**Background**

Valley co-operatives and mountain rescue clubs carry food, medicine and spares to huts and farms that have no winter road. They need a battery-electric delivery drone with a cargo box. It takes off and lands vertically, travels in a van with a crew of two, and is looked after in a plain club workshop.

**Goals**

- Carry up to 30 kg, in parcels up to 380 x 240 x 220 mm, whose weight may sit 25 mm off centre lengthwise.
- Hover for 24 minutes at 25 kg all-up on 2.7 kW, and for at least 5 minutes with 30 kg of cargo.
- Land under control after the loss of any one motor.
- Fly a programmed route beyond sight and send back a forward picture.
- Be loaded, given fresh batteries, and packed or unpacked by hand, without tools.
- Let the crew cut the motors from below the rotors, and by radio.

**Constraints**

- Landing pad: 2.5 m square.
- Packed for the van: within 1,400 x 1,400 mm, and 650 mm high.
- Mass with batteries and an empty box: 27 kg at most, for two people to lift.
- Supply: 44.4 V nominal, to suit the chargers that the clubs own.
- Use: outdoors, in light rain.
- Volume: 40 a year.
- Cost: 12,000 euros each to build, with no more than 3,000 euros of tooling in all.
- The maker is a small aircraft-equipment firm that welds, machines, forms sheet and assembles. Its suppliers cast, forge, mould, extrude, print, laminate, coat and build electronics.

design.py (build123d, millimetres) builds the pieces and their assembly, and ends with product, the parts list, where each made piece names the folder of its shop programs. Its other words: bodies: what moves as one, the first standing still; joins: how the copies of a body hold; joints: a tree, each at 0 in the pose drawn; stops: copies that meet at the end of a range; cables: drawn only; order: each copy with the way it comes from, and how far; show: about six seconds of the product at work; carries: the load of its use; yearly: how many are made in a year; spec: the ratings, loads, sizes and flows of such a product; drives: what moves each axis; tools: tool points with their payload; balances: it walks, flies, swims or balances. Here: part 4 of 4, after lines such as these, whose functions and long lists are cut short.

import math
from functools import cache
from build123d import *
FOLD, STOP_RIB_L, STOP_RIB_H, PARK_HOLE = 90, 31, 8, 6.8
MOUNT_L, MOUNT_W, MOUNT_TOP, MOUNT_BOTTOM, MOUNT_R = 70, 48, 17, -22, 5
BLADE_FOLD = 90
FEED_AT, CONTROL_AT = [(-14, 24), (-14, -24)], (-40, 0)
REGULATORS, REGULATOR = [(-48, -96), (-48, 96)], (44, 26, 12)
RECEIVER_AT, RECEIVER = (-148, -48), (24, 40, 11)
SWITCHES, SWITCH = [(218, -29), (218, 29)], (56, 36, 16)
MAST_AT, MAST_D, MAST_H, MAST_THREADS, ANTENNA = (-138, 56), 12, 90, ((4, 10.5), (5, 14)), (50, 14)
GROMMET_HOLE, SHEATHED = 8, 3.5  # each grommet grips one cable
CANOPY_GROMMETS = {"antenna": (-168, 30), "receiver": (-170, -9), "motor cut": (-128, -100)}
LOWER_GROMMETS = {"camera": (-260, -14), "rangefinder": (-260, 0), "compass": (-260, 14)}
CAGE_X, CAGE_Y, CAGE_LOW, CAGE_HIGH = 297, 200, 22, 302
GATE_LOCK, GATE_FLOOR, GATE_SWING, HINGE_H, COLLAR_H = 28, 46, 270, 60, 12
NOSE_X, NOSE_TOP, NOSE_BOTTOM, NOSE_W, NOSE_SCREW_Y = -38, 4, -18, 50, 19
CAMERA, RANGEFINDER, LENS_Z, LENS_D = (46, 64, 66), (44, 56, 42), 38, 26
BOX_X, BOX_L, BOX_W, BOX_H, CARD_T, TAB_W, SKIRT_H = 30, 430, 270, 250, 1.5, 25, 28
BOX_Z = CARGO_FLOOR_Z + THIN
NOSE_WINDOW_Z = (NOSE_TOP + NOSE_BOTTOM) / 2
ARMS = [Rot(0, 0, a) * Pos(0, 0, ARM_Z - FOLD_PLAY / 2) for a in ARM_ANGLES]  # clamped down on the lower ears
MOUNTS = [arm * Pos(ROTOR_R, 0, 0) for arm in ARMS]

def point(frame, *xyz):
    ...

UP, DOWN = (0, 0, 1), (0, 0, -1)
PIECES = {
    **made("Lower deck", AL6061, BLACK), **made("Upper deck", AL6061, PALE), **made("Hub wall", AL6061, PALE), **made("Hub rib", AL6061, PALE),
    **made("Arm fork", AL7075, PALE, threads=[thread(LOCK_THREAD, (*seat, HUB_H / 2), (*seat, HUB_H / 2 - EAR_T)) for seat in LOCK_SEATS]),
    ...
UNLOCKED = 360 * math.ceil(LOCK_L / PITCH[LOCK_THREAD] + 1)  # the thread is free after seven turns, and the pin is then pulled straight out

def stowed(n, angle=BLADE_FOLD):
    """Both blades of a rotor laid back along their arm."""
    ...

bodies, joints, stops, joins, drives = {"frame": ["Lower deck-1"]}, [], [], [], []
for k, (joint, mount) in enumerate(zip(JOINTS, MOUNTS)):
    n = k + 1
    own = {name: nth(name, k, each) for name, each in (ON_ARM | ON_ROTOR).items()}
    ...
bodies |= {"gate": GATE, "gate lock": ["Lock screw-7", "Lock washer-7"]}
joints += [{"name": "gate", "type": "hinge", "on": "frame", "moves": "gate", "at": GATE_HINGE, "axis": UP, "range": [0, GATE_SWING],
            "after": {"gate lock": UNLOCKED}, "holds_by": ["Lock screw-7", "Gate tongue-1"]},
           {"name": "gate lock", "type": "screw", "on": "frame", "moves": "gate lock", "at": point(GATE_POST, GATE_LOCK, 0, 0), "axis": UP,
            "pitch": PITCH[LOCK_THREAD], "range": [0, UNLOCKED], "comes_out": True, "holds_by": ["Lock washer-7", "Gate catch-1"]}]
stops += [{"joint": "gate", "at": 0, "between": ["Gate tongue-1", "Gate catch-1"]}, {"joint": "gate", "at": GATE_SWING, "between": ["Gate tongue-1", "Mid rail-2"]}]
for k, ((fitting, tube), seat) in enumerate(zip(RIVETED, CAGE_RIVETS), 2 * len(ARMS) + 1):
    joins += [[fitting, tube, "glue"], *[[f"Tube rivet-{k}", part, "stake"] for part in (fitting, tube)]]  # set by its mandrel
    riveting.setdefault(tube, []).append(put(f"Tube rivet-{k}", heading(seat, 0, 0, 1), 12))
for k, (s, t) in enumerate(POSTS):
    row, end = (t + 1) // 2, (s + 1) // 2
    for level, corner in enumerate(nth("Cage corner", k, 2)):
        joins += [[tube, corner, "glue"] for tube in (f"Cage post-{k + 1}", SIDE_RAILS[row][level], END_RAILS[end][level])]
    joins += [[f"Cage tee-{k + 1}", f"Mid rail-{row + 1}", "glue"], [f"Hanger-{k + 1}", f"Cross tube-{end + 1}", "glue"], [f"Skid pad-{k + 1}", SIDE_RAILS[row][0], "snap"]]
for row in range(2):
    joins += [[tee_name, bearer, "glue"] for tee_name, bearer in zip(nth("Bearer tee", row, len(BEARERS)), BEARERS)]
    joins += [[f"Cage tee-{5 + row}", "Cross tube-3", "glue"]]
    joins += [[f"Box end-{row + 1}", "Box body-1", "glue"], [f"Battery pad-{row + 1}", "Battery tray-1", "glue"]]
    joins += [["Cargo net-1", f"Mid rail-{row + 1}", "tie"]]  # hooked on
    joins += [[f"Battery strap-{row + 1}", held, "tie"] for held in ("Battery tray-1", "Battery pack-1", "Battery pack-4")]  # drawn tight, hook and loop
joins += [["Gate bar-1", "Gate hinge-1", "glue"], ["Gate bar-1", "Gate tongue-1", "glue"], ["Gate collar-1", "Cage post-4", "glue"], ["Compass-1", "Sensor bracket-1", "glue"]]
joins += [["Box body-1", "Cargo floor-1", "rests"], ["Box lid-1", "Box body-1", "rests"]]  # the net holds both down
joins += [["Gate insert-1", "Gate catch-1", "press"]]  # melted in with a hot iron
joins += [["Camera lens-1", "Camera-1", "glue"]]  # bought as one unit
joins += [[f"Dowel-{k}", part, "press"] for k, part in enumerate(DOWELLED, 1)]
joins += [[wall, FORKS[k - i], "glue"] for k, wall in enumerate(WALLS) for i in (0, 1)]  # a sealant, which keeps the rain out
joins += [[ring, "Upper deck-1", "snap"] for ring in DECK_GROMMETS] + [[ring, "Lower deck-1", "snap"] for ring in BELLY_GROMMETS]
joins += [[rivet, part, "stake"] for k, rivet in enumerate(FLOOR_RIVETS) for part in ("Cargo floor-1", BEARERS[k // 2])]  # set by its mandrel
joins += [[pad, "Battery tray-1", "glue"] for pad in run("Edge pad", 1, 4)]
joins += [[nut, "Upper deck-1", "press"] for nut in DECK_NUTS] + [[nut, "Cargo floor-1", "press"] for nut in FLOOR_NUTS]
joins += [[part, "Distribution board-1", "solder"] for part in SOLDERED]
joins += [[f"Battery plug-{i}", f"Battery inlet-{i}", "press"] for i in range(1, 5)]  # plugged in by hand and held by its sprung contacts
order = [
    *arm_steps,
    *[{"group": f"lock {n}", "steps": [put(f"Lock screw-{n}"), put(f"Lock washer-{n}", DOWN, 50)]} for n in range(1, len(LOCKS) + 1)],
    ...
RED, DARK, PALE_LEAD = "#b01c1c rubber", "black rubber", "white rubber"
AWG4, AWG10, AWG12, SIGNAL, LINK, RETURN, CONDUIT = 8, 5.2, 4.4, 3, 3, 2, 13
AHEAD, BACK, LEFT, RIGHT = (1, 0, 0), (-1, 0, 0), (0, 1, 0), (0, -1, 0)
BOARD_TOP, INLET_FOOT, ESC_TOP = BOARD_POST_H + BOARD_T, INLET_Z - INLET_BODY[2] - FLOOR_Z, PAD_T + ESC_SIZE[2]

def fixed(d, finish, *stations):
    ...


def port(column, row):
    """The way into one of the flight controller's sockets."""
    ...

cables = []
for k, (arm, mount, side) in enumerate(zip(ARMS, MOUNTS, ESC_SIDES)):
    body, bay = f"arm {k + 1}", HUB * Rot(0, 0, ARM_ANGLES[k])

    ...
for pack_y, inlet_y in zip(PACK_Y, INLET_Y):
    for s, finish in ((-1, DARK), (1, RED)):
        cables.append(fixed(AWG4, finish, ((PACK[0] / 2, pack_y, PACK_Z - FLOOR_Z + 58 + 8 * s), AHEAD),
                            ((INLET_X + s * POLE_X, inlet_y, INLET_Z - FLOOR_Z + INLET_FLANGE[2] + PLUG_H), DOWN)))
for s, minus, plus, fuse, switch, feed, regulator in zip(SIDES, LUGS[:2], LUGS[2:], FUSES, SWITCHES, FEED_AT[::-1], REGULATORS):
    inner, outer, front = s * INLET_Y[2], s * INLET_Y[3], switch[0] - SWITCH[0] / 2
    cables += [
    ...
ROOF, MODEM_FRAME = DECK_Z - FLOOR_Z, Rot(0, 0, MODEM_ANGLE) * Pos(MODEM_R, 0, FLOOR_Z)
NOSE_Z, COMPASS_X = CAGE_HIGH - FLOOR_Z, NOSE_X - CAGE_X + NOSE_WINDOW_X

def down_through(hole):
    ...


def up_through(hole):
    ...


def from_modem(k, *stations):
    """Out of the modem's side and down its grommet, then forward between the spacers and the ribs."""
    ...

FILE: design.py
cables += [
    fixed(4.5, PALE_LEAD, ((*CONTROL_AT, BOARD_TOP), UP), ((CONTROL_AT[0] - 18, 0, BOARD_TOP + 18), BACK), *port(0, -1)),
    fixed(SIGNAL, DARK, ((SWITCHES[0][0], SWITCHES[0][1] + SWITCH[1] / 2, 8), LEFT), ((SWITCHES[1][0], SWITCHES[1][1] - SWITCH[1] / 2, 8), LEFT)),
    fixed(SHEATHED, DARK, ((MAST_AT[0] - 14, MAST_AT[1] - 12, ROOF + MAST_H), DOWN), *down_through(CANOPY_GROMMETS["antenna"]),
          ((-150, 39, 25), (1, 0.3, 0)), ((-125, 43, 26), AHEAD), ((-96, 48, 28), AHEAD), ((-83, 36, 28), RIGHT), *port(2, 1)),
    fixed(SHEATHED, DARK, ((RECEIVER_AT[0] - 4, RECEIVER_AT[1] + 12, ROOF + RECEIVER[2]), UP), ((-161, -22.5, ROOF + RECEIVER[2] + 15), (-2, 3, 0)),
          *down_through(CANOPY_GROMMETS["receiver"]), ((-164, -26, 25), (0.6, -1, 0)), ((-135, -42, 25), AHEAD), ((-96, -48, 28), AHEAD), ((-83, -36, 28), LEFT), *port(-2, 1)),
    fixed(SHEATHED, DARK, ((RECEIVER_AT[0] + 5, RECEIVER_AT[1] - 12, ROOF + RECEIVER[2]), UP), ((-135, -80, ROOF + RECEIVER[2] + 16), (0.4, -1, 0)),
          *down_through(CANOPY_GROMMETS["motor cut"]), ((-115, -117, 25), (1, -1.2, 0)), ((-80, -143, 34), AHEAD), ((80, -143, 34), AHEAD), ((176, -82, 33), (1, 1, 0)),
          ((202, -54, 32), (1, 1, 0)), ((SWITCHES[0][0], SWITCHES[0][1] - 8, SWITCH[2]), DOWN)),
    from_modem(0, ((-34, -128, 28), (-0.3, 1, 0)), ((REGULATORS[0][0] + 6, REGULATORS[0][1] - 6, REGULATOR[2]), DOWN)),
    from_modem(1, ((-58, -122, 33), (-0.3, 1, 0)), ((-72, -70, 35), LEFT), ((-74, -32, 33), LEFT), *port(-1, 1)),
    from_modem(2, ((-80, -164, 29), BACK), ((-170, -112, 33), (-1, 0.8, 0)), ((-248, -34, 24), (-0.6, 1, 0)),
               *[(place, DOWN) for place, _ in up_through(LOWER_GROMMETS["camera"])[::-1]],
               ((NOSE_X - CAGE_X + CAMERA[0] / 2, LOWER_GROMMETS["camera"][1], NOSE_Z + NOSE_TOP + 30), BACK)),
    fixed(SHEATHED, DARK, ((NOSE_X - CAGE_X + RANGEFINDER[0] / 2, 0, NOSE_Z + NOSE_BOTTOM - 22), AHEAD), ((*LOWER_GROMMETS["rangefinder"], NOSE_Z), UP),
          *up_through(LOWER_GROMMETS["rangefinder"]), ((-236, -3, 26), (1, -0.3, 0)), ((-180, -30, 31), (1, -0.3, 0)), ((-135, -38, 31), AHEAD), ((-92, -38, 34), AHEAD),
          ((-76, -19, 32), LEFT), *port(0, 1)),
    fixed(SHEATHED, DARK, ((COMPASS_X, NOSE_W / 2, NOSE_Z + NOSE_WINDOW_Z), LEFT), ((COMPASS_X + 2, 44, NOSE_Z + 14), (0.3, 0, 1)), ((-285, 28, -48), (1, -0.5, 0.6)),
          *up_through(LOWER_GROMMETS["compass"]), ((-236, 15, 26), AHEAD), ((-175, 20, 30), (1, 0.2, 0)), ((-140, 38, 32), AHEAD), ((-94, 38, 33), AHEAD),
          ((-80, 25, 31), RIGHT), *port(1, 1))]


def every(joint, value):
    return {f"{joint} {n}": value for n in range(1, len(ARMS) + 1)}


def blades_at(angle):
    return {name: value for n in range(1, len(ARMS) + 1) for name, value in stowed(n, angle).items()}


product = {
    "name": "Cargo hexacopter delivery drone",
    "yearly": 40,
    "pieces": PIECES,
    "bodies": bodies,
    "joins": joins,
    "joints": joints,
    "stops": stops,
    "drives": drives,
    "tools": [{"on": "Cargo floor-1", "at": [BOX_X, 0, BOX_Z], "payload_kg": 30}],
    "carries": [{"on": ["Cargo floor-1"], "newtons": 300}],
    "balances": True,
    "cables": cables,
    "order": order,
    "show": [{"move": every("rotor", 1800), "seconds": 2.5, "steady": True},
             {"move": every("lock", UNLOCKED) | {"gate lock": UNLOCKED} | blades_at(BLADE_FOLD), "seconds": 0.8},
             {"move": every("fold", FOLD) | {"gate": GATE_SWING}, "seconds": 1.2}, {"move": every("fold", 0) | {"gate": 0}, "seconds": 1.2},
             {"move": every("lock", 0) | {"gate lock": 0} | blades_at(0), "seconds": 0.8}],
    # Watts and hours are those of a hover at 25 kg in all, and rpm that of one with 30 kg of cargo; the load is one rotor's peak thrust.
    "spec": {"grams": 24000, "size": [None, None, 562], "volts": 44.4, "watts": 2700, "run_hours": 0.4, "use": "outdoor", "rpm": 3800,
             "loads": [{"on": "Motor mount-1", "newtons": 147, "way": UP, "at": point(MOUNTS[0], 0, 0, MOUNT_TOP)}]},
}
